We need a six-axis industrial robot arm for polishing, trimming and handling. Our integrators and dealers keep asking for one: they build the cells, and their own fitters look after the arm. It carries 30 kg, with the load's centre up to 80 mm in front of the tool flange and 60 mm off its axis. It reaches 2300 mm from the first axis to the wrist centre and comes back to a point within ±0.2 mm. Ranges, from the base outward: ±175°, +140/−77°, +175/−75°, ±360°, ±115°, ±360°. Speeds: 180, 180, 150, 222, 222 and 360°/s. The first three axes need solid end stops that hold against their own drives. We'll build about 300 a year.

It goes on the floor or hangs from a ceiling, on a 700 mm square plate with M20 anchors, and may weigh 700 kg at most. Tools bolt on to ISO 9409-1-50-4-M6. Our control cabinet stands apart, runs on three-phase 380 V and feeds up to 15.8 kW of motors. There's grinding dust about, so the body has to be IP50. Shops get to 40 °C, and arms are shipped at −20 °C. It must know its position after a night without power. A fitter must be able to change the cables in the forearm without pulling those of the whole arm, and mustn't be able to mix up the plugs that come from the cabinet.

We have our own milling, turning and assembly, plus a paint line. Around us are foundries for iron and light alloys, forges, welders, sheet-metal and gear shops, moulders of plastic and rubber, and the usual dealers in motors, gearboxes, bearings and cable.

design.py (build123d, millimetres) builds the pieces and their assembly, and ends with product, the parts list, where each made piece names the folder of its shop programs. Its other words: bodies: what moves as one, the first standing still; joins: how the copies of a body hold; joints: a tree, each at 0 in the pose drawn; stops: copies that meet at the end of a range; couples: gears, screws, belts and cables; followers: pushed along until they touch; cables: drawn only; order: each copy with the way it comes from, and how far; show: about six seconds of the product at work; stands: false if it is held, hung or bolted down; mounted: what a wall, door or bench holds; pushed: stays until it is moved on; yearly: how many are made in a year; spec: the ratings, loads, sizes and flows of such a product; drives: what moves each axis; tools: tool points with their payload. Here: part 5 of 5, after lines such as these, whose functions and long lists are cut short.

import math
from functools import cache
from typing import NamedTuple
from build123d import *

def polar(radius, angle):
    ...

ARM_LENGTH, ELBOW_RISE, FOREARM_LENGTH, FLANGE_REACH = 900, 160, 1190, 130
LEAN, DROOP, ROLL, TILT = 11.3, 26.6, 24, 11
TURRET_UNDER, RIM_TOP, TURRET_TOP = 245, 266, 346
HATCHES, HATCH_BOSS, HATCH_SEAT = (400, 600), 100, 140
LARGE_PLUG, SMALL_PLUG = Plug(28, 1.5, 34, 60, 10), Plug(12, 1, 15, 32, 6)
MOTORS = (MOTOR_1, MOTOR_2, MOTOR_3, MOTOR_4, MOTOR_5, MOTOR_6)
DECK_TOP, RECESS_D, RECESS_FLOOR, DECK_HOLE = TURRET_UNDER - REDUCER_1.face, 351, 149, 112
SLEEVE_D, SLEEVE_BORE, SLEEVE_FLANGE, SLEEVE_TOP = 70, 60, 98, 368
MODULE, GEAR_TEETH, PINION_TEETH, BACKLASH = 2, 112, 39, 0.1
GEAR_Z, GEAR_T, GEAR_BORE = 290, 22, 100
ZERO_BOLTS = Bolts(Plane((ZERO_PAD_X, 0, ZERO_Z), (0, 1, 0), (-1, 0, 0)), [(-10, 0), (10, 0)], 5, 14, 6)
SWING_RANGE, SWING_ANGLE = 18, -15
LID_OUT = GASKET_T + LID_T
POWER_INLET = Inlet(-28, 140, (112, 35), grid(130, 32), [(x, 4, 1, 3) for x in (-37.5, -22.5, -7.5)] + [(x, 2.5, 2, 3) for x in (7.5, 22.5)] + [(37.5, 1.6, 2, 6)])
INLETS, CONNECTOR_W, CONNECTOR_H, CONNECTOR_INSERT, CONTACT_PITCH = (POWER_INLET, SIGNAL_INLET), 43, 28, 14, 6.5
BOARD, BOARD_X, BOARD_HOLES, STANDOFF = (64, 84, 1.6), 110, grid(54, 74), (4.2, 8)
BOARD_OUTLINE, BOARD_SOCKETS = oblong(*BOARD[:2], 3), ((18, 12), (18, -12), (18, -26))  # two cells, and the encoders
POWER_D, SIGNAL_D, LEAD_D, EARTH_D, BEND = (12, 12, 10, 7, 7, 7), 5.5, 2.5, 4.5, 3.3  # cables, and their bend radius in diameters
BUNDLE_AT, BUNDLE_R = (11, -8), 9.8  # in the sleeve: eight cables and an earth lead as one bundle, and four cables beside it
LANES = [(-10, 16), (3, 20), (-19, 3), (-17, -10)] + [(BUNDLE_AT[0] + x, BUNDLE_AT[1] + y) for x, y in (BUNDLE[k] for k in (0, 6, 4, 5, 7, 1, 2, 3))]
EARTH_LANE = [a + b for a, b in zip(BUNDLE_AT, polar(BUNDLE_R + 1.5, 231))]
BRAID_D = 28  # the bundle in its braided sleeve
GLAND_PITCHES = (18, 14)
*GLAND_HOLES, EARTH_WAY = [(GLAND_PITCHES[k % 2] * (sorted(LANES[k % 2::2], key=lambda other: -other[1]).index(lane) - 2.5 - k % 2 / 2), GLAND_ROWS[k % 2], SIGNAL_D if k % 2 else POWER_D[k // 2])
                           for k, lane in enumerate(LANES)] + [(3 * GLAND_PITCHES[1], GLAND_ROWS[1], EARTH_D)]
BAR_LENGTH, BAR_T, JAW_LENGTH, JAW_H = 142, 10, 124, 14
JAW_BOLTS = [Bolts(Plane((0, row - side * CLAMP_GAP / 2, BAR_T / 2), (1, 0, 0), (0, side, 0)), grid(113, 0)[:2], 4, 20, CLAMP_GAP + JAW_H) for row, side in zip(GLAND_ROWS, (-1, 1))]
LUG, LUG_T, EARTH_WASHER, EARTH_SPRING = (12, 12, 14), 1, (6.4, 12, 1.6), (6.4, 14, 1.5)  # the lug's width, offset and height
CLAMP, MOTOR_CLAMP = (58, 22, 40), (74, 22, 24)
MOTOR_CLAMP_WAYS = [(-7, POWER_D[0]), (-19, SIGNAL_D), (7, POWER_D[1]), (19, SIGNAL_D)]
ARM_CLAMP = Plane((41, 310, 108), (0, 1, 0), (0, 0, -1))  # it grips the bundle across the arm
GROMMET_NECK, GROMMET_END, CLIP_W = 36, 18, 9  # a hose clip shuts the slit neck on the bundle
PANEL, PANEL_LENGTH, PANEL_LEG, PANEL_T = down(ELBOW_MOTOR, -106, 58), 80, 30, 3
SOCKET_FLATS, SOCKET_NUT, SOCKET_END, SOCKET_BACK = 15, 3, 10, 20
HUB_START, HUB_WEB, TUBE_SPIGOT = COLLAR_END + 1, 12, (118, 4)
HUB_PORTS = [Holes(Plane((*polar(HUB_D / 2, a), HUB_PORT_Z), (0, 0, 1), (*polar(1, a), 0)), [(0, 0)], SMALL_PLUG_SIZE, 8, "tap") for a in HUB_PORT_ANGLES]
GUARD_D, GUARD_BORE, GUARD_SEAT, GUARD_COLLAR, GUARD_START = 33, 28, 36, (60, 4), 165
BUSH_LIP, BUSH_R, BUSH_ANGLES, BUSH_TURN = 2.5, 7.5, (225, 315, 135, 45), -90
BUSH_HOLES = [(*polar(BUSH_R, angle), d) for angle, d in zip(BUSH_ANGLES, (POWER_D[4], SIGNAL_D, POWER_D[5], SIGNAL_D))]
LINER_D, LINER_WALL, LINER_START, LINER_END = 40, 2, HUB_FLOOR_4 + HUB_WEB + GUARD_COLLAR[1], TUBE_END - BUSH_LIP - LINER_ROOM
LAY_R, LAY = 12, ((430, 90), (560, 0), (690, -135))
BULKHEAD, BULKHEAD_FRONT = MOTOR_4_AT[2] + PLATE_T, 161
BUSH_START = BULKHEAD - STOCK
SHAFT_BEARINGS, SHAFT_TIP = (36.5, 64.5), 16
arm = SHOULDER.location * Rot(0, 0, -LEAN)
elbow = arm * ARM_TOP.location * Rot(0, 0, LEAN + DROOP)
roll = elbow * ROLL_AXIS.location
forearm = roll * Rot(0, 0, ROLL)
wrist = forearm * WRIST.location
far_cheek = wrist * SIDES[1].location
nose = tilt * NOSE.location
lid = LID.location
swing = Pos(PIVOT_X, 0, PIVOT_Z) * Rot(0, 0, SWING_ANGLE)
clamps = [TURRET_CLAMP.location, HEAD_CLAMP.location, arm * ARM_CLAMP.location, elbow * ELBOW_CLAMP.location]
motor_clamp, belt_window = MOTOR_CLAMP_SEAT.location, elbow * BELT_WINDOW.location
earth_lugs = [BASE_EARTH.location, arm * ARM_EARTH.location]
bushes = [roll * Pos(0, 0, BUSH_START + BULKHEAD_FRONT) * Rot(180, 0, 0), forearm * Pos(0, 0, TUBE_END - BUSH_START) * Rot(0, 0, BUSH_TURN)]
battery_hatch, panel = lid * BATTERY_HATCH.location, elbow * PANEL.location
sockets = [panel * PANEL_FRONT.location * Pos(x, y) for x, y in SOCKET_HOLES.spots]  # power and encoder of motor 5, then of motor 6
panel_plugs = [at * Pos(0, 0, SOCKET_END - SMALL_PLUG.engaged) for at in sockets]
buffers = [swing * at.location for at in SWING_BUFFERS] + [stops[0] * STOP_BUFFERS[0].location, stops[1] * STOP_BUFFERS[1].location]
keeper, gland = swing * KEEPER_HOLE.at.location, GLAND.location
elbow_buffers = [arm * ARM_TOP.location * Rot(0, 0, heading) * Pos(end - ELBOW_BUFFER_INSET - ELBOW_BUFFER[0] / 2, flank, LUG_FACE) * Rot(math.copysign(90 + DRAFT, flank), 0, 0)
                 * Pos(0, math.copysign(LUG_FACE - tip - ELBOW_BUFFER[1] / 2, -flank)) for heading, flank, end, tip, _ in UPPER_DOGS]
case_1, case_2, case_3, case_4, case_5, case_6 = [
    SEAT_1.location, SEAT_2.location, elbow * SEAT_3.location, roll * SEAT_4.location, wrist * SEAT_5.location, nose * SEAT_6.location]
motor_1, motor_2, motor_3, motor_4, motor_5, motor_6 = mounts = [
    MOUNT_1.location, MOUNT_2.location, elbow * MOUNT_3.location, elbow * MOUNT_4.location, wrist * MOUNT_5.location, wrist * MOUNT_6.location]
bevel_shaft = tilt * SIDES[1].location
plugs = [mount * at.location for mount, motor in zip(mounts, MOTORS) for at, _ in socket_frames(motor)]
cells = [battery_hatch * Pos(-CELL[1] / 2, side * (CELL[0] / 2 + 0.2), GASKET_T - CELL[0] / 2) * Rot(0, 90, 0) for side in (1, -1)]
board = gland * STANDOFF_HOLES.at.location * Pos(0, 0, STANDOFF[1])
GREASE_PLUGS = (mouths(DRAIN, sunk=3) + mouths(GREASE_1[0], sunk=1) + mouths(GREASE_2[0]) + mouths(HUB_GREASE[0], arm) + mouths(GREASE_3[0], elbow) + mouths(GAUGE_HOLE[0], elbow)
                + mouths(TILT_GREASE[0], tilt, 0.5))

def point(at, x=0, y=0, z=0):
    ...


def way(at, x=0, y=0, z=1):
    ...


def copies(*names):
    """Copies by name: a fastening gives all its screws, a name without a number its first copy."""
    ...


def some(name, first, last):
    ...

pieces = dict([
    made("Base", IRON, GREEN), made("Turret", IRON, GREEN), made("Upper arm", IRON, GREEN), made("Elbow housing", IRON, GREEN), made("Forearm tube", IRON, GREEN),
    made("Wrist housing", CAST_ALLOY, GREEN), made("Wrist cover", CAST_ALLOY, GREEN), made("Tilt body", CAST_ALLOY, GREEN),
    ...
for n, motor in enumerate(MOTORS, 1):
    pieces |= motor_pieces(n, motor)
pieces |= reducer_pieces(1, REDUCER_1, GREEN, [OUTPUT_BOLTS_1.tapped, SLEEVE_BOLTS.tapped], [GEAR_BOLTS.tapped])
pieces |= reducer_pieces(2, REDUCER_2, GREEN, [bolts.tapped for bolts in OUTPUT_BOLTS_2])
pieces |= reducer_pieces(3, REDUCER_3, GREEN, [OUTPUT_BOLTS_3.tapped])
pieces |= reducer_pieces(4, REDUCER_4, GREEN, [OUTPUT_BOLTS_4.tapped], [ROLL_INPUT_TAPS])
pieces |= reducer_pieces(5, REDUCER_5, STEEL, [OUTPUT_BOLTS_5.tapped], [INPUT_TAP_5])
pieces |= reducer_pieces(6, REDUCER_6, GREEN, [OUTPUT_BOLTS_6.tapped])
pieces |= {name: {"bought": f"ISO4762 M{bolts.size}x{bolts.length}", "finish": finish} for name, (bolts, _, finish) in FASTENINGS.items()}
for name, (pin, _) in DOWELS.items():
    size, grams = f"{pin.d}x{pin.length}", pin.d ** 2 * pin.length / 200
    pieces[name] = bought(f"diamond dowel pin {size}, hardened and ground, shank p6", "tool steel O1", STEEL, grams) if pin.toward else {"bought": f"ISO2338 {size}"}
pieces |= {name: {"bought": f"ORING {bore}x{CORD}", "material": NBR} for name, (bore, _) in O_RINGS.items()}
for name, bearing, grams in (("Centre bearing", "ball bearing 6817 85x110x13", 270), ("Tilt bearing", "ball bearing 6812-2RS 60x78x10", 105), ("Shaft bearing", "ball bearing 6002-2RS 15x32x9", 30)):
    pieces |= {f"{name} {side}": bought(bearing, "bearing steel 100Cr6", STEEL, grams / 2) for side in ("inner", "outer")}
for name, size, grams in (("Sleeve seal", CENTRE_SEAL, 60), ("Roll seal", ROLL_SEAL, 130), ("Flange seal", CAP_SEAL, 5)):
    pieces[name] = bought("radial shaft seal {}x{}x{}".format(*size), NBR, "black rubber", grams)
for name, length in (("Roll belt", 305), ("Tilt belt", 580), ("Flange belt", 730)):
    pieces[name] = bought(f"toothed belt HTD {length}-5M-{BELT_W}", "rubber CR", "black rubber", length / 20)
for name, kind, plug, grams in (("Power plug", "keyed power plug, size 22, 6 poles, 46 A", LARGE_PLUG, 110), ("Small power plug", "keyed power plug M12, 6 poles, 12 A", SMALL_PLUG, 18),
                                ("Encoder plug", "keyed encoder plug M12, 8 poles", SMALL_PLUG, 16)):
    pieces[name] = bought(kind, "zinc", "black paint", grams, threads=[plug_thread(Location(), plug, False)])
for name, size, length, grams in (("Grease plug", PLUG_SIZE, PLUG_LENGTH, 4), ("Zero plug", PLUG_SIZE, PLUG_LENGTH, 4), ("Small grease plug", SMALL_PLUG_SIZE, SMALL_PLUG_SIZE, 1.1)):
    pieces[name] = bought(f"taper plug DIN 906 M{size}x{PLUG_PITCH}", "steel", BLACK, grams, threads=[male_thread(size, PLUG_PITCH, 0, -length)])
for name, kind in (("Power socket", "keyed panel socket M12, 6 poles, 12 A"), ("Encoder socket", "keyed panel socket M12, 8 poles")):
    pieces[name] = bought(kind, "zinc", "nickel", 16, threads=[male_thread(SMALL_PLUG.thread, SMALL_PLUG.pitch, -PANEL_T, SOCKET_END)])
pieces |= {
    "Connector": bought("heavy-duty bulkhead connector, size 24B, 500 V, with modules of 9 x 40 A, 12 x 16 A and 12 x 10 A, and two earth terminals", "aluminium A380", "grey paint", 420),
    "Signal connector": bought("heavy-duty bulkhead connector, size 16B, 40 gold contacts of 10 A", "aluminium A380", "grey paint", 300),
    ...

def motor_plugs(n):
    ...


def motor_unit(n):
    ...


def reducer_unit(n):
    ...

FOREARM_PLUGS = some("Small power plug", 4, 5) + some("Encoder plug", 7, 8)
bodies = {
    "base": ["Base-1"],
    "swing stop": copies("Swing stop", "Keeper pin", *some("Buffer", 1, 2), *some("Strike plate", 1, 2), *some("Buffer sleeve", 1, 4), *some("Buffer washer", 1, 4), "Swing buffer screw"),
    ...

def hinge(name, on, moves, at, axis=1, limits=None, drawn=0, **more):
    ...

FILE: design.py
joints = [
    hinge("axis 1", "base", "turret", Pos(0, 0, TURRET_UNDER), 1, (-175, 175)),
    hinge("axis 2", "turret", "upper arm", case_2, 1, (-77, 140), -LEAN),
    hinge("axis 3", "upper arm", "elbow", case_3, -1, (-75, 175), -LEAN - DROOP),
    hinge("axis 4", "elbow", "forearm", case_4, 1, (-360, 360), ROLL),
    hinge("axis 5", "forearm", "tilt body", wrist, -1, (-115, 115), TILT),
    hinge("axis 6", "tilt body", "flange", case_6, 1, (-360, 360)),
    hinge("swing stop", "base", "swing stop", swing, 1, (-SWING_RANGE, SWING_RANGE), SWING_ANGLE),
    hinge("centre gear", "turret", "centre gear", Pos(0, 0, GEAR_Z)),
    hinge("rotor 1", "turret", "rotor 1", motor_1, -1),
    hinge("rotor 2", "turret", "rotor 2", motor_2),
    hinge("rotor 3", "elbow", "rotor 3", motor_3),
    hinge("roll input", "elbow", "roll input", case_4),
    hinge("rotor 4", "elbow", "rotor 4", motor_4),
    hinge("tilt input", "forearm", "tilt input", case_5),
    hinge("rotor 5", "forearm", "rotor 5", motor_5, -1),
    hinge("flange input", "tilt body", "flange input", case_6),
    hinge("bevel shaft", "tilt body", "bevel shaft", bevel_shaft * Pos(0, 0, SHAFT_BEARINGS[0])),
    hinge("rotor 6", "forearm", "rotor 6", motor_6),
]


def geared(n, follows, ratio):
    return {"follows": follows, "drive": f"axis {n}", "ratio": ratio, "between": [f"Reducer {n} input-1", f"Reducer {n} output-1"], "unit": True}


couples = [
    geared(1, "centre gear", -34.86),
    {"follows": "rotor 1", "drive": "centre gear", "ratio": -GEAR_TEETH / PINION_TEETH, "between": ["Pinion-1", "Centre gear-1"]},
    geared(2, "rotor 2", 101),
    geared(3, "rotor 3", 111),
    geared(4, "roll input", -59),
    {"follows": "rotor 4", "drive": "roll input", "between": ["Large motor pulley-1", "Roll pulley-1"], "belt": "Roll belt-1"},
    geared(5, "tilt input", -80),
    {"follows": "rotor 5", "drive": "tilt input", "between": ["Large motor pulley-2", "Wrist pulley-1"], "belt": "Tilt belt-1"},
    geared(6, "flange input", -50),
    {"follows": "bevel shaft", "drive": "flange input", "ratio": -1, "between": ["Mitre gear-1", "Mitre gear-2"]},
    {"follows": "rotor 6", "drive": "bevel shaft", "between": ["Small motor pulley-1", "Wrist pulley-2"], "belt": "Flange belt-1"},
]
# Rated and peak torque are the lesser of what the motor gives through its gearing at 85%, and what the reducer bears.
# The controller caps axis 3 below its peak, at 2400 N m, to spare the main bearings of axis 4
drives = [{"joint": f"axis {n}", "by": [f"Motor {n} stator-1", f"Motor {n} rotor-1"], "rated": rated, "peak": peak, "speed": speed, "brake": True} | ({"with": "axis 5"} if n == 6 else {})
          for n, (rated, peak, speed) in enumerate(((1960, 4900, 180), (3000, 7800, 180), (930, 2690, 150), (250, 750, 222), (82, 178, 222), (33, 73, 360)), 1)]

joins = [[a, b, "press"] for a, b in map(lambda pair: copies(*pair), [
    ("Keeper pin", "Swing stop"), ("Pivot bush", "Base"), ("Centre bearing inner", "Reducer 1 input"), ("Sleeve seal", "Turret"), ("Roll seal", "Roll housing"),
    ("Tilt bearing outer", "Tilt body"), ("Flange seal", "Nose cap"), ("Gear key", "Bevel shaft"), ("Pulley key", "Bevel shaft"),
    ("Shaft bearing outer-1", "Bevel housing"), ("Shaft bearing outer-2", "Bevel housing"), ("Shaft bearing inner-1", "Bevel shaft"), ("Shaft bearing inner-2", "Bevel shaft"),
    ("Base dowel", "Reducer 1 output"), ("Turret dowel", "Turret"), ("Shoulder case dowel", "Turret"), ("Shoulder hub dowel", "Reducer 2 output"), ("Elbow hub dowel", "Reducer 3 output"),
    ("Elbow case dowel", "Elbow housing"), ("Tube dowel", "Roll hub"), ("Wrist dowel", "Wrist housing"), ("Collar dowel", "Elbow housing"), ("Adapter dowel", "Forearm tube"),
    ("Nose dowel", "Tilt body"), ("Dog dowel", "Turret"), ("Dog diamond pin", "Turret"), *[(name, "Gland frame") for name in some("Standoff", 1, 4)]])]
joins += [[f"Buffer sleeve-{k}", f"Buffer-{(k + 1) // 2}", "press"] for k in range(1, 9)] + [["Cable gland-1", "Gland frame-1", "glue"]]
joins += [["Liner ring-1", "Cable liner-1", "press"], ["Liner ring-1", "Forearm tube-1", "press"]]
joins += [join for k in (1, 2) for join in ([f"Grommet-{k}", f"Hatch-{k}", "snap"], [f"Hose clip-{k}", f"Grommet-{k}", "clamp"], [f"Elbow buffer-{k}", "Upper arm-1", "glue"])]
joins += [["Cable bush-1", "Elbow housing-1", "snap"], ["Cable bush-2", "Wrist adapter-1", "snap"], *[[pad, "Cell strap-1", "glue"] for pad in copies("Cell pad", "End pad-1", "End pad-2")]]

# Electrics. The controller, with the drives and the stop button, stands in a cabinet of its own; the cables end at the two connectors in the lid.
# Rails: 380 V three-phase, 15.8 kW in all, from six servo drives, and 24 V 6 A for the brakes, from the cabinet's supply, by the lower, larger connector:
#   its 40 A contacts take the phases of axes 1 to 3, its 16 A contacts those of axes 4 to 6, and its 10 A contacts the six brake pairs;
#   5 V 1.2 A for the encoders, from the drives (upper connector); 3.6 V 0.3 mA for their turn counters, from two cells, each through its own fuse and diode on the battery board.
#   The cabinet's breakers protect the other rails.
# Motor and brake of axes 1 and 2: drives 1 and 2 and their brake outputs, 16 A rated and 48 A for seconds, cables of 4 x 2.5 + 2 x 0.75 mm2.
# Motor and brake of axis 3: drive 3 and its brake output, 24 A peak, a cable of 4 x 1.5 + 2 x 0.5 mm2.
# Motor and brake of axes 4, 5 and 6: drives 4, 5 and 6 and their brake outputs, 9 A peak at most, cables of 4 x 0.75 + 2 x 0.25 mm2.
# Encoders 1 to 6: each drive's feedback input, by a screened cable of three pairs (5 V, data, 3.6 V).
# The stop button drops the cabinet's contactor, which cuts all drives and lets the spring brakes close.
# The cables of axes 5 and 6 are plugged at the elbow; from there on they are torsion cables with PTFE cores, for 720 degrees of twist a metre.
# Earth: each power cable's earth core goes to its motor's frame; a lead joins the lower connector's earth, which also earths the lid, to the base;
#   a second lead, 4 mm2, runs with the bundle from the connector's other earth terminal to the upper arm, which carries no motor.
FLOOR = Location()


def via(body, at, *spots):
    return [(body, (at * Pos(*spot)).position) for spot in spots]


def rounded(corners, radius):
    """The way along these corners, each of which is rounded: body, point and heading."""
    ways = [(b - a).normalized() for (_, a), (_, b) in zip(corners, corners[1:])]
    route = [(*corners[0], ways[0])]
    for (body, corner), arriving, leaving in zip(corners[1:], ways, ways[1:]):
        leg = radius * math.tan(math.radians(arriving.get_angle(leaving)) / 2)
        route += [(body, corner - arriving * leg, arriving), (body, corner + leaving * leg, leaving)] if leg > 0.5 else [(body, corner, leaving)]
    return [*route, (*corners[-1], ways[-1])]


def flowing(before, points, after, step):
    """The smooth way through these points from the end of one route to the start of the next."""
    (_, start, first), (_, end, last) = before[-1], after[0]
    curve = Edge.make_spline([start, *[p for _, p in points], end], [first, last], scale=False)
    count = round(curve.length / step)
    return [(points[0][0], curve @ (k / count), curve % (k / count)) for k in range(1, count)]


def beside(trunk, lane):
    """The way of a cable that lies in this lane at the top of the sleeve, and keeps its place in the bundle."""
    offset, route = Vector(*lane, SLEEVE_TOP) - trunk[0][1], []
    for (*_, before), (body, p, along) in zip(trunk[:1] + trunk, trunk):
        offset -= (before + along) * (offset.dot(along) / (1 + before.dot(along)))
        route.append((body, p + offset, along))
    return route


def onward(route, run):
    """The first two corners of a way that goes on straight from the end of a route."""
    body, p, along = route[-1]
    return [(body, p), (body, p + along * run)]


def from_lid(terminal, hole, lane):
    """From the back of a connector through the drawer's clamp and gland, and round the loop in the base to the foot of the sleeve."""
    (across, row, d), loop = hole, beside(BASE_LOOP, lane)
    corners = onward(loop, 2 * d + 12) + via("base", gland, (across, row, -FAN), (across, row, BAR_T + 12)) + via("base", lid, (*terminal, INSERT_Z - 12), (*terminal, INSERT_Z))
    return [(body, p, -along) for body, p, along in reversed(loop[1:-1] + rounded(corners, BEND * d))]


def to_plug(route, run, branch, body, at, length, d):
    """Leads a cable on from the end of a route, along a branch, and onto the axis of its plug or socket."""
    return route[:-1] + rounded(onward(route, run) + branch + via(body, at, (0, 0, length + 3.6 * d), (0, 0, length)), BEND * d)


def cable(d, finish, route):
    return {"d": d, "finish": finish, "through": [[body, [round(v, 2) for v in p], [round(v, 4) for v in along]] for body, p, along in route]}


def lead(d, finish, corners):
    return cable(d, finish, rounded(corners, BEND * d))


# In the base the cables lie loose in a loop. With it, a metre of each takes the twist of axis 1, between the drawer's clamp and the turret's
LOOP_R, LOOP_Z, FAN, INSERT_Z = 56, 52, 120, LID_OUT - CONNECTOR_INSERT
BASE_LOOP = rounded(via("base", FLOOR, (0, 0, SLEEVE_TOP), (0, 0, DECK_TOP), (0, 0, LOOP_Z), (-2 * LOOP_R - 1, 0, LOOP_Z), (-2 * LOOP_R - 1, 2 * LOOP_R + 1, LOOP_Z),
                        (-10, 2 * LOOP_R + 1, LOOP_Z), (22, 81, LOOP_Z + 8)), LOOP_R)
# The bundle: up through two clamps on the turret, in a loop to the upper arm, along its inside, and in a second loop to the elbow's clamp.
# Each loop, 760 and 880 long, is sleeved and gripped at both ends; the upper one bends on a radius of 100 or more in every pose.
# Both clamps of the lower one point along the swing of axis 2, so that it rolls on the head's rim, between the arm and motor 1, whose nearest corner it passes by over 50
BORE_Z, GRIP, NECK_Z, INSIDE_Z, BARE_BEND = CLAMP[2] / 2, CLAMP[1] / 2, HATCH_SEAT - GROMMET_END, 212, BEND * POWER_D[2]
RISER = rounded(via("turret", FLOOR, (*BUNDLE_AT, SLEEVE_TOP), (*BUNDLE_AT, 410)) + via("turret", clamps[0], (0, -40, BORE_Z), (0, -GRIP, BORE_Z)), BARE_BEND)
OVER_HEAD = rounded(via("turret", clamps[0], (0, -GRIP, BORE_Z), (0, 100, BORE_Z)) + via("turret", clamps[1], (0, -55, BORE_Z), (0, GRIP, BORE_Z)), BEND * BRAID_D)
ON_ARM = rounded(via("upper arm", clamps[2], (0, -GRIP, BORE_Z), (0, GRIP, BORE_Z)), BARE_BEND)
IN_ARM = rounded(onward(ON_ARM, 36) + via("upper arm", clamps[2], (70, GRIP + 36, BORE_Z))
                 + via("upper arm", arm, *[(0, HATCHES[k], z) for k, z in ((0, ARM_CLAMP.origin.Z - BORE_Z), (0, HATCH_SEAT), (0, INSIDE_Z), (1, INSIDE_Z), (1, HATCH_SEAT), (1, NECK_Z))]), BARE_BEND)
ON_ELBOW = rounded(via("elbow", clamps[3], (0, GRIP, BORE_Z), (0, -GRIP, BORE_Z)), BARE_BEND)
LOWER_LOOP = flowing(OVER_HEAD, via("upper arm", arm, (30, 280, 0), (75, 420, -24), (44, 516, 42), (-46, 482, 117), (-52, 352, 105)), ON_ARM, 70)
UPPER_LOOP = flowing(IN_ARM, via("upper arm", arm, (0, 537, -12), (53, 480, -124), (144, 548, -198), (156, 686, -157), (62, 742, -62)), ON_ELBOW, 70)
BRAIDS = OVER_HEAD + LOWER_LOOP + ON_ARM, IN_ARM[-2:] + UPPER_LOOP + ON_ELBOW
TRUNK = RISER[:-1] + BRAIDS[0] + IN_ARM[1:-2] + BRAIDS[1]
# Where each cable goes after its last clamp, power and encoder in turn: how far straight on, and by which corners. Those of motors 5 and 6 end at the panel
BRANCHES = [
    (10, via("turret", FLOOR, (-41, 34, 522))), (10, via("turret", FLOOR, (-29, 34, 552))),
    (10, via("turret", FLOOR, (-55, 34, 550), (-90, 110, 550), (-90, 190, 550), (-72, 220, 470))), (10, via("turret", FLOOR, (-67, 34, 530), (-102, 95, 530), (-102, 343, 530), (-102, 343, 468))),
    (34, via("elbow", elbow, (-101, 20, -100), (-101, -50, -100), (-50, -83.5, -38))), (20, via("elbow", elbow, (-88, 8, -78), (-85, -40, -130), (-45, -74, -115))),
    (12, via("elbow", elbow, (-88, 30, -54), (-80, 94, -54))), (10, via("elbow", elbow, (-82, 22, -66), (-76, 94, -68))),
    *[(10, [])] * 4,
]
# In the wrist the leads lie in loops, so that both motors are plugged outside the housing
WRIST_BRANCHES = [via("forearm", wrist, *corners) for corners in (
    [(320, 44, -4), (266, 45, 20), (202, 49, 42)], [(322, 34, -13), (266, 45, 10), (219, 49, 32)],
    [(319, 46, 20), (236, 58, 38), (238, 58, -30)], [(322, 32, 8), (306, 54, 12), (248, 58, 26), (250, 56, -20)])]
cables = [cable(BRAID_D, "black plastic", braid) for braid in BRAIDS]
for k, (lane, hole, (run, branch)) in enumerate(zip(LANES, GLAND_HOLES, BRANCHES)):
    signal, (across, _, d) = k % 2, hole
    finish, length = "black rubber" if signal else "orange rubber", MOTORS[k // 2].sockets[signal][3].length
    route = from_lid((across + signal * GLAND_PITCHES[1] / 2, INLETS[signal].y - 10 * signal), hole, lane)
    if k < 4:  # through the clamp of motors 1 and 2
        x, z = MOTOR_CLAMP_WAYS[k][0], MOTOR_CLAMP[2] / 2
        route += rounded(via("turret", FLOOR, (*lane, SLEEVE_TOP), (*lane, SLEEVE_TOP + 25)) + via("turret", motor_clamp, (x, -30, z), (x, 0, z)), BEND * d)
    else:
        route += beside(TRUNK, lane)
    if k < 8:
        cables.append(cable(d, finish, to_plug(route, run, branch, route[-1][0], plugs[k], length, d)))
        continue
    cables.append(cable(d, finish, route + [("elbow", (sockets[k - 8] * Pos(0, 0, -SOCKET_BACK)).position, route[-1][2])]))
    # The forearm's harness: from the panel through both bushes, and slack in the liner between them
    (x, y, _), angle = BUSH_HOLES[k - 8], BUSH_ANGLES[k - 8]
    route = rounded(via("elbow", panel_plugs[k - 8], (0, 0, length), (0, 0, length + 12)) + via("elbow", roll, (x, y, 110), (x, y, GUARD_START)), BEND * d)
    route += rounded(via("forearm", forearm, (x, y, HUB_START), (x, y, LINER_START)), BEND * d)
    held = rounded(via("forearm", bushes[1], (x, y, BUSH_START - 10), (x, y, BULKHEAD_FRONT)), BEND * d)
    route += flowing(route, via("forearm", forearm, *[(*polar(LAY_R, angle + further), z) for z, further in LAY]), held, 70) + held
    cables.append(cable(d, finish, to_plug(route, 18, WRIST_BRANCHES[k - 8], "forearm", plugs[k], length, d)))
# The cells' leads let their hatch come out and be turned over; the base's earth lead lets the drawer come out
for at, (x, y) in zip(cells, BOARD_SOCKETS):
    side = math.copysign(1, y)
    corners = via("base", at, (0, 0, 0), (0, 0, -9)) + via("base", board, (-32, 13 * side, 16), (-22, 50 * side, 16), (32, 50 * side, 26), (x, y, 26), (x, y, BOARD[2]))
    cables.append(lead(LEAD_D, "red plastic", corners))
corners = via("base", board, (*BOARD_SOCKETS[2], BOARD[2]), (*BOARD_SOCKETS[2], 12)) + via("base", lid, (100, -4, -49), (90, 36, -34), (38, 36, -34), (38, 36, INSERT_Z))
cables.append(lead(LEAD_D, "red plastic", corners))
EARTH_TERMINALS, OFF_LUG = [(52 * side, POWER_INLET.y + 13) for side in (-1, 1)], [(0, LUG[1], LUG[2]), (0, LUG[1], 32)]
slack = via("base", lid, (-136, 28, -8), (-136, 28, -68), (-136, -46, -68), (-96, -46, -30), (-92, EARTH_TERMINALS[0][1], -27), (*EARTH_TERMINALS[0], -27), (*EARTH_TERMINALS[0], INSERT_Z))
cables.append(lead(EARTH_D, "green plastic", via("base", earth_lugs[0], *OFF_LUG) + slack))
route = from_lid(EARTH_TERMINALS[1], EARTH_WAY, EARTH_LANE) + beside(RISER[:-1] + BRAIDS[0] + IN_ARM[1:6], EARTH_LANE)
cables.append(cable(EARTH_D, "green plastic", route[:-1] + rounded(onward(route, 40) + via("upper arm", earth_lugs[1], *OFF_LUG[::-1]), BEND * EARTH_D)))


def put(names, at=None, z=1, travel=150, x=0, y=0):
    """One step: these come in along the z of `at`, or against it."""
    step = {"put": copies(*names) if isinstance(names, list) else [names] if names[0] == "@" else copies(names)}
    return step if at is None else step | {"from": way(at, x, y, z), "travel": travel}


def put_along(names, *moves):
    """One step with several straight moves, from its place outward: each a frame and a way in it."""
    return {"put": put(names)["put"], "path": [[round(math.hypot(*move) * v, 3) for v in way(at, *move)] for at, move in moves]}


def group(name, *steps):
    return {"group": name, "steps": list(steps)}


def wired(n):
    """The plugs, which come on their cables, go on just before the motor is set in."""
    return [put(name, at, travel=MOTORS[n - 1].length) for name, at in zip(motor_plugs(n), plugs[2 * n - 2:])]


def buffered(k, its_screws):
    return [put(names, buffers[k - 1]) for names in (f"Buffer-{k}", some("Buffer sleeve", 2 * k - 1, 2 * k), f"Strike plate-{k}", some("Buffer washer", 2 * k - 1, 2 * k), its_screws)]


def clamped(name, k, its_screws, at):
    """The cables are laid into a clamp's lower half before the upper one goes on."""
    return [put(names, at, travel=400) for names in (f"{name}-{2 * k - 1}", f"{name}-{2 * k}", its_screws)]


def earthed(k, its_screw):
    return [put(name, earth_lugs[k - 1], travel=400) for name in (f"Earth lug-{k}", f"Earth washer-{k}", f"Earth lock washer-{k}", its_screw)]


def belt_on(name):
    # An endless belt is slipped over its pulleys while the motor's plate is slack, and tensioned in the plate's slots
    return {"put": copies(name), "in_place": "wound"}


def geared_motor(n):
    """The reducer's input gear is screwed to the motor on the bench, and comes out with it."""
    at = mounts[n - 1]
    return group(f"motor {n}", put(motor_unit(n)), put(f"Motor {n} O ring", at), put(f"Reducer {n} input", at), put(f"Input screw {n}", at, travel=200), *wired(n))


def belt_motor(n, plate, pulley):
    at = mounts[n - 1]
    return group(f"motor {n}", put(motor_unit(n)), *[step | {"travel": 12, "path": [[12 * v for v in step["from"]], way_off]} for step in wired(n) for way_off in [[60 * v for v in way(at, 0, 1, 0)]]],
                 put(plate, at), *[put(some("Motor washer", 4 * n - 15, 4 * n - 12), at, -1, 250)] * (n < 6), put(f"Motor {n} screw", at, -1, 250),
                 put(pulley, at), put(f"End disc-{n - 3}", at), put(f"End screw-{n - 3}", at))


order = [
    put("Base"),
    put("Grease plug-1", GREASE_PLUGS[0]), put("Pivot bush", FLOOR),
    group("swing stop", put("Swing stop"), *buffered(1, some("Swing buffer screw", 1, 2)), *buffered(2, some("Swing buffer screw", 3, 4))),
    put("@swing stop", FLOOR), {"put": copies("Keeper pin"), "path": [[60 * v for v in way(keeper)], [100, 0, 0]]},
    # The turret is built upside down, with the first reducer
    group("sleeve", put("Cable sleeve"), put("Sleeve O ring", FLOOR, travel=300)),
    group("reducer 1", put(reducer_unit(1)), put("Centre gear", FLOOR), put("Gear screw", FLOOR), put(["Centre bearing inner", "Centre bearing outer"], FLOOR), put("Turret O ring", FLOOR),
          put("@sleeve", FLOOR, -1, 300), put("Sleeve screw", FLOOR, -1), put("Base dowel", FLOOR, -1), put("Base O ring", FLOOR, -1)),
    group("turret", put("Turret"), put("Sleeve seal", FLOOR, -1), put(["Turret dowel", "Dog dowel", "Dog diamond pin"], FLOOR, -1), put("@reducer 1", FLOOR, -1, 250), put("Turret screw", FLOOR, -1),
          put("Turret dog", FLOOR, -1), put("Dog screw", FLOOR, -1)),
    put("@turret", FLOOR, travel=200), put("Base screw", FLOOR, -1, 200),
    put("Zero mark", ZERO_BOLTS.at.location), put("Zero mark screw", ZERO_BOLTS.at.location, travel=250),
    *[put(f"Grease plug-{k}", GREASE_PLUGS[k - 1], travel=500) for k in (2, 3)], put(some("Blanking screw", 1, 2), FLOOR, travel=500),
    # Shoulder
    put("Shoulder case dowel", case_2, travel=300), put("Shoulder case O ring", case_2, travel=300), put(reducer_unit(2)[:2], case_2, travel=400), put("Shoulder case screw", case_2, travel=300),
    geared_motor(2), put("@motor 2", motor_2, -1, 400), put("Motor 2 screw", motor_2, -1, 400),
    *[step for k in (1, 2) for step in (group(f"stop {k}", put(f"Shoulder stop-{k}"), *buffered(k + 2, some("Stop buffer screw", 2 * k - 1, 2 * k))),
                                        put(f"@stop {k}", case_2, travel=250))],
    put("Stop screw", case_2, travel=250), put("Shoulder hub dowel", case_2, travel=200), put("Shoulder hub O ring", case_2, travel=200),
    group("upper arm", put("Upper arm"), put(some("Grease plug", 4, 5), arm, travel=200),
          *[put(f"Elbow buffer-{k}", at, travel=60) for k, at in enumerate(elbow_buffers, 1)]),
    put("@upper arm", arm, travel=250), put("Shoulder inner screw", arm, travel=250), put("Shoulder outer screw", arm, travel=250),
    # The elbow is built on the bench
    belt_motor(4, "Large motor plate-1", "Large motor pulley-1"),
    group("roll drive", put(reducer_unit(4)), put("Roll pulley", roll, -1), put("Roll pulley screw", roll, -1)),
    group("roll housing", put("Roll housing"), put("Roll seal", roll, -1)),
    geared_motor(3),
    group("elbow", put("Elbow housing"), put("Grease plug-6", elbow, -1), put("Grease plug-7", elbow), put("Socket panel", panel), put("Panel screw", panel),
          # The forearm's harness, with its plugs, is hung in its bush from the open bay; all that follows on axis 4 is threaded over it
          put_along("Cable bush-1", (roll, (0, 0, -25)), (elbow, (0, 0, -200))),
          # The belt goes in at the open mouth; it is guided onto the roll pulley, and its tension is measured, through the window
          put("Collar dowel", roll), put("@motor 4", roll, -1, 400), belt_on("Roll belt"), put("@roll drive", roll), put("@roll housing", roll), put("Collar screw", roll),
          put("Plate 4 screw", roll, -1, 400), put("Belt cover", belt_window), put("Belt cover screw", belt_window),
          put("Elbow case dowel", elbow), put("Elbow case O ring", elbow), put(reducer_unit(3)[:2], elbow, travel=200), put("Elbow case screw", elbow),
          put("@motor 3", elbow, -1, 300), put("Motor 3 screw", elbow, -1, 300), put("Elbow hub dowel", elbow), put("Elbow hub O ring", elbow)),
    put("@elbow", elbow, -1, 500), put("Elbow hub screw", arm, travel=250),
    # The main harness is made up and tested on the bench, with plugs and sockets at one end and crimped contacts at the other. It is laid from the elbow,
    # contacts first, through the loose hatches, the arm, the sleeve and the base; each clamp is shut as the harness passes it, and motor 1 follows
    *[put_along(name, (at, (0, 0, travel)), (elbow, (aside, 0, -250))) for k, at in enumerate(sockets) for name, travel, aside in (
        (f"{('Power', 'Encoder')[k % 2]} socket-{k // 2 + 1}", -PANEL_T - SOCKET_END - 1, 0), (f"Socket nut-{k + 1}", SOCKET_END + 1, 0),
        (FOREARM_PLUGS[k % 2 * 2 + k // 2], SMALL_PLUG.engaged + 1, 25))],
    *clamped("Harness clamp", 4, "Elbow clamp screw", clamps[3]),
    *[put(f"{name}-{k}", arm, -1, 600) for k in (2, 1) for name in ("Hatch", "Grommet", "Hose clip")], put("Hatch screw", arm, -1, 600), *earthed(2, "Arm earth screw"),
    *clamped("Harness clamp", 3, "Arm clamp screw", clamps[2]), *clamped("Harness clamp", 2, some("Turret clamp screw", 3, 4), clamps[1]),
    *clamped("Harness clamp", 1, some("Turret clamp screw", 1, 2), clamps[0]), *clamped("Motor cable clamp", 1, "Motor clamp screw", motor_clamp),
    group("motor 1", put(motor_unit(1)), put("Motor 1 O ring", motor_1), put("Pinion", motor_1), put("Pinion washer", motor_1), put("Pinion screw", motor_1), *wired(1)),
    *[put_along(name, (FLOOR, (0, 0, 130)), (FLOOR, (300, 300, 0))) for name in ("Pedestal O ring", "Turret motor plate", "Motor plate screw", "@motor 1")],
    put_along("Motor 1 screw", (FLOOR, (0, 0, 450)), (FLOOR, (400, 400, 0))),
    # Forearm
    put("Roll hub", roll), put("Roll hub screw", roll), put("Cable guard", roll, travel=250), put("Guard screw", roll), put("Cable liner", roll), put("Tube dowel", roll),
    put("Forearm tube", roll, travel=550), put("Tube screw", roll, travel=600), put("Liner ring", roll),
    *[put(f"Small grease plug-{k}", forearm * hole.at.location) for k, hole in enumerate(HUB_PORTS, 1)],

    put("Adapter dowel", roll), put("Wrist adapter", roll), put("Adapter screw", roll), put("Cable bush-2", roll),
    # The wrist's gearing is built on the bench
    group("bevel shaft", put("Bevel shaft"), put("Gear key", bevel_shaft, 0, x=1), put("Mitre gear-1", bevel_shaft, -1), put("Gear set screw-1", bevel_shaft, 0, x=1)),
    group("bevel drive", put("Bevel housing"), put(["Shaft bearing inner-1", "Shaft bearing outer-1"], far_cheek, -1),
          put("@bevel shaft", far_cheek, -1), put("Bearing spacer", far_cheek), put(["Shaft bearing inner-2", "Shaft bearing outer-2"], far_cheek), put("Pulley key", bevel_shaft, 0, x=1)),
    group("flange drive", put(reducer_unit(6)), put("Mitre gear-2", nose, -1), put("Gear set screw-2", nose, 0, x=1)),
    belt_motor(5, "Large motor plate-2", "Large motor pulley-2"), belt_motor(6, "Small motor plate", "Small motor pulley"),
    group("wrist", put("Wrist housing"), put("Wrist dowel", roll, -1), put("Tilt body", nose, travel=200), put(reducer_unit(5), wrist), put("Tilt case screw", wrist),
          # The bearing is pressed in by its outer ring, through the far cheek, before the bevel drive slides into it
          put("Tilt output screw", far_cheek, travel=200), put(["Tilt bearing inner", "Tilt bearing outer"], far_cheek), put("@bevel drive", far_cheek), put("Bevel housing screw", far_cheek),
          put("Grease plug-8", GREASE_PLUGS[7]), put("Zero plug", far_cheek), put("Nose dowel", nose),
          put("@flange drive", nose), put("Nose cap", nose), put("Nose screw", nose), put("Flange seal", nose), put("Tool flange", nose), put("Flange screw", nose)),
    put("@wrist", roll),
    *[{"put": [f"Wrist screw-{k}" for k in pair], "path": [[60 * v for v in way(forearm, z=-1)], [200 * v for v in way(forearm, side, 0, 0)]]} for pair, side in (((1, 4), 1), ((2, 3), -1))],
    # The wrist's cables are drawn out of its windows and plugged in; then motors, belts and covers go on
    put("@motor 5", wrist, travel=200), put("Plate 5 screw", wrist), put("@motor 6", far_cheek, travel=200), put("Plate 6 screw", far_cheek),
    *[step for k, (side, belt) in enumerate(((wrist, "Tilt belt"), (far_cheek, "Flange belt")), 1) for step in (
        put(f"Wrist pulley-{k}", side), belt_on(belt), put(f"End disc-{k + 3}", side), put(f"End screw-{k + 3}", side),
        put(f"Cover gasket-{k}", side), put(f"Wrist cover-{k}", side), put(some("Cover screw", 5 * k - 4, 5 * k), side))],
    # The drawer is built and wired in front of its box: the contacts go through the foam into the connectors, the jaws are shut, and it is pushed home
    put("Lid gasket", lid),
    group("gland", put("Gland frame"), put(some("Standoff", 1, 4), gland), put("Battery board", gland), put("Board screw", gland), put("Clamp bar", gland), put("Clamp bar screw", gland),
          put("Cable gland", gland, -1)),
    group("drawer", put("Connector lid"), put(["Connector", "Signal connector"], lid), put("Connector screw", lid), put(some("Post", 1, 4), lid, -1), put("@gland", lid, -1), put("Gland screw", lid, -1),
          *[put(f"{row} jaw{what}", gland * bolts.at.location) for row, bolts in zip(("Power", "Signal"), JAW_BOLTS) for what in ("", " screw")]),
    *earthed(1, "Earth screw"), put("@drawer", lid), put("Lid screw", lid),
    group("strap", put("Cell strap"), put("Cell pad", lid), put(some("End pad", 1, 2), lid)),
    group("cells", put("Battery hatch"), put(some("Cell", 1, 2), lid, -1), put("@strap", lid, -1), put("Strap screw", lid, -1)),
    put("Battery gasket", lid), put("@cells", lid), put("Battery hatch screw", lid),
]

product = {
    "name": "Six-axis industrial robot arm, 30 kg, 2300 mm",
    "yearly": 300,
    "pieces": pieces,
    "bodies": bodies,
    "joins": joins,
    "joints": joints,
    "couples": couples,
    "drives": drives,
    "stops": [{"joint": "swing stop", "at": round(side * SWING_RANGE - SWING_ANGLE, 1), "between": ["Swing stop-1", "Base-1"]} for side in (-1, 1)],
    "followers": [{"joint": "swing stop", "between": ["Swing stop-1", "Turret dog-1"], "pushed": True}],
    "tools": [{"on": "Tool flange-1", "at": point(nose, z=FLANGE_REACH), "payload_kg": 30}],
    "cables": cables,
    "order": order,
    "stands": False,
    "mounted": ["Base-1"],
    "show": [
        {"move": {"axis 1": 55, "axis 2": 35, "axis 3": 20, "axis 4": -ROLL, "axis 5": -75}, "seconds": 1.5},
        {"move": {"axis 2": 62, "axis 3": 42, "axis 5": -55, "axis 6": 180}, "seconds": 1},
        {"move": {"axis 1": -45, "axis 4": 45, "axis 6": -200}, "seconds": 1.5},
        {"move": {"axis 2": 5, "axis 3": 70, "axis 4": -100, "axis 5": 60}, "seconds": 1.2},
        {"move": {f"axis {n}": 0 for n in range(1, 7)}, "seconds": 1.3},
    ],
    "spec": {"grams": 700000, "mates": [["Tool flange-1", "PCD 50"]], "volts": 380, "watts": 15800, "ip": 50},
}
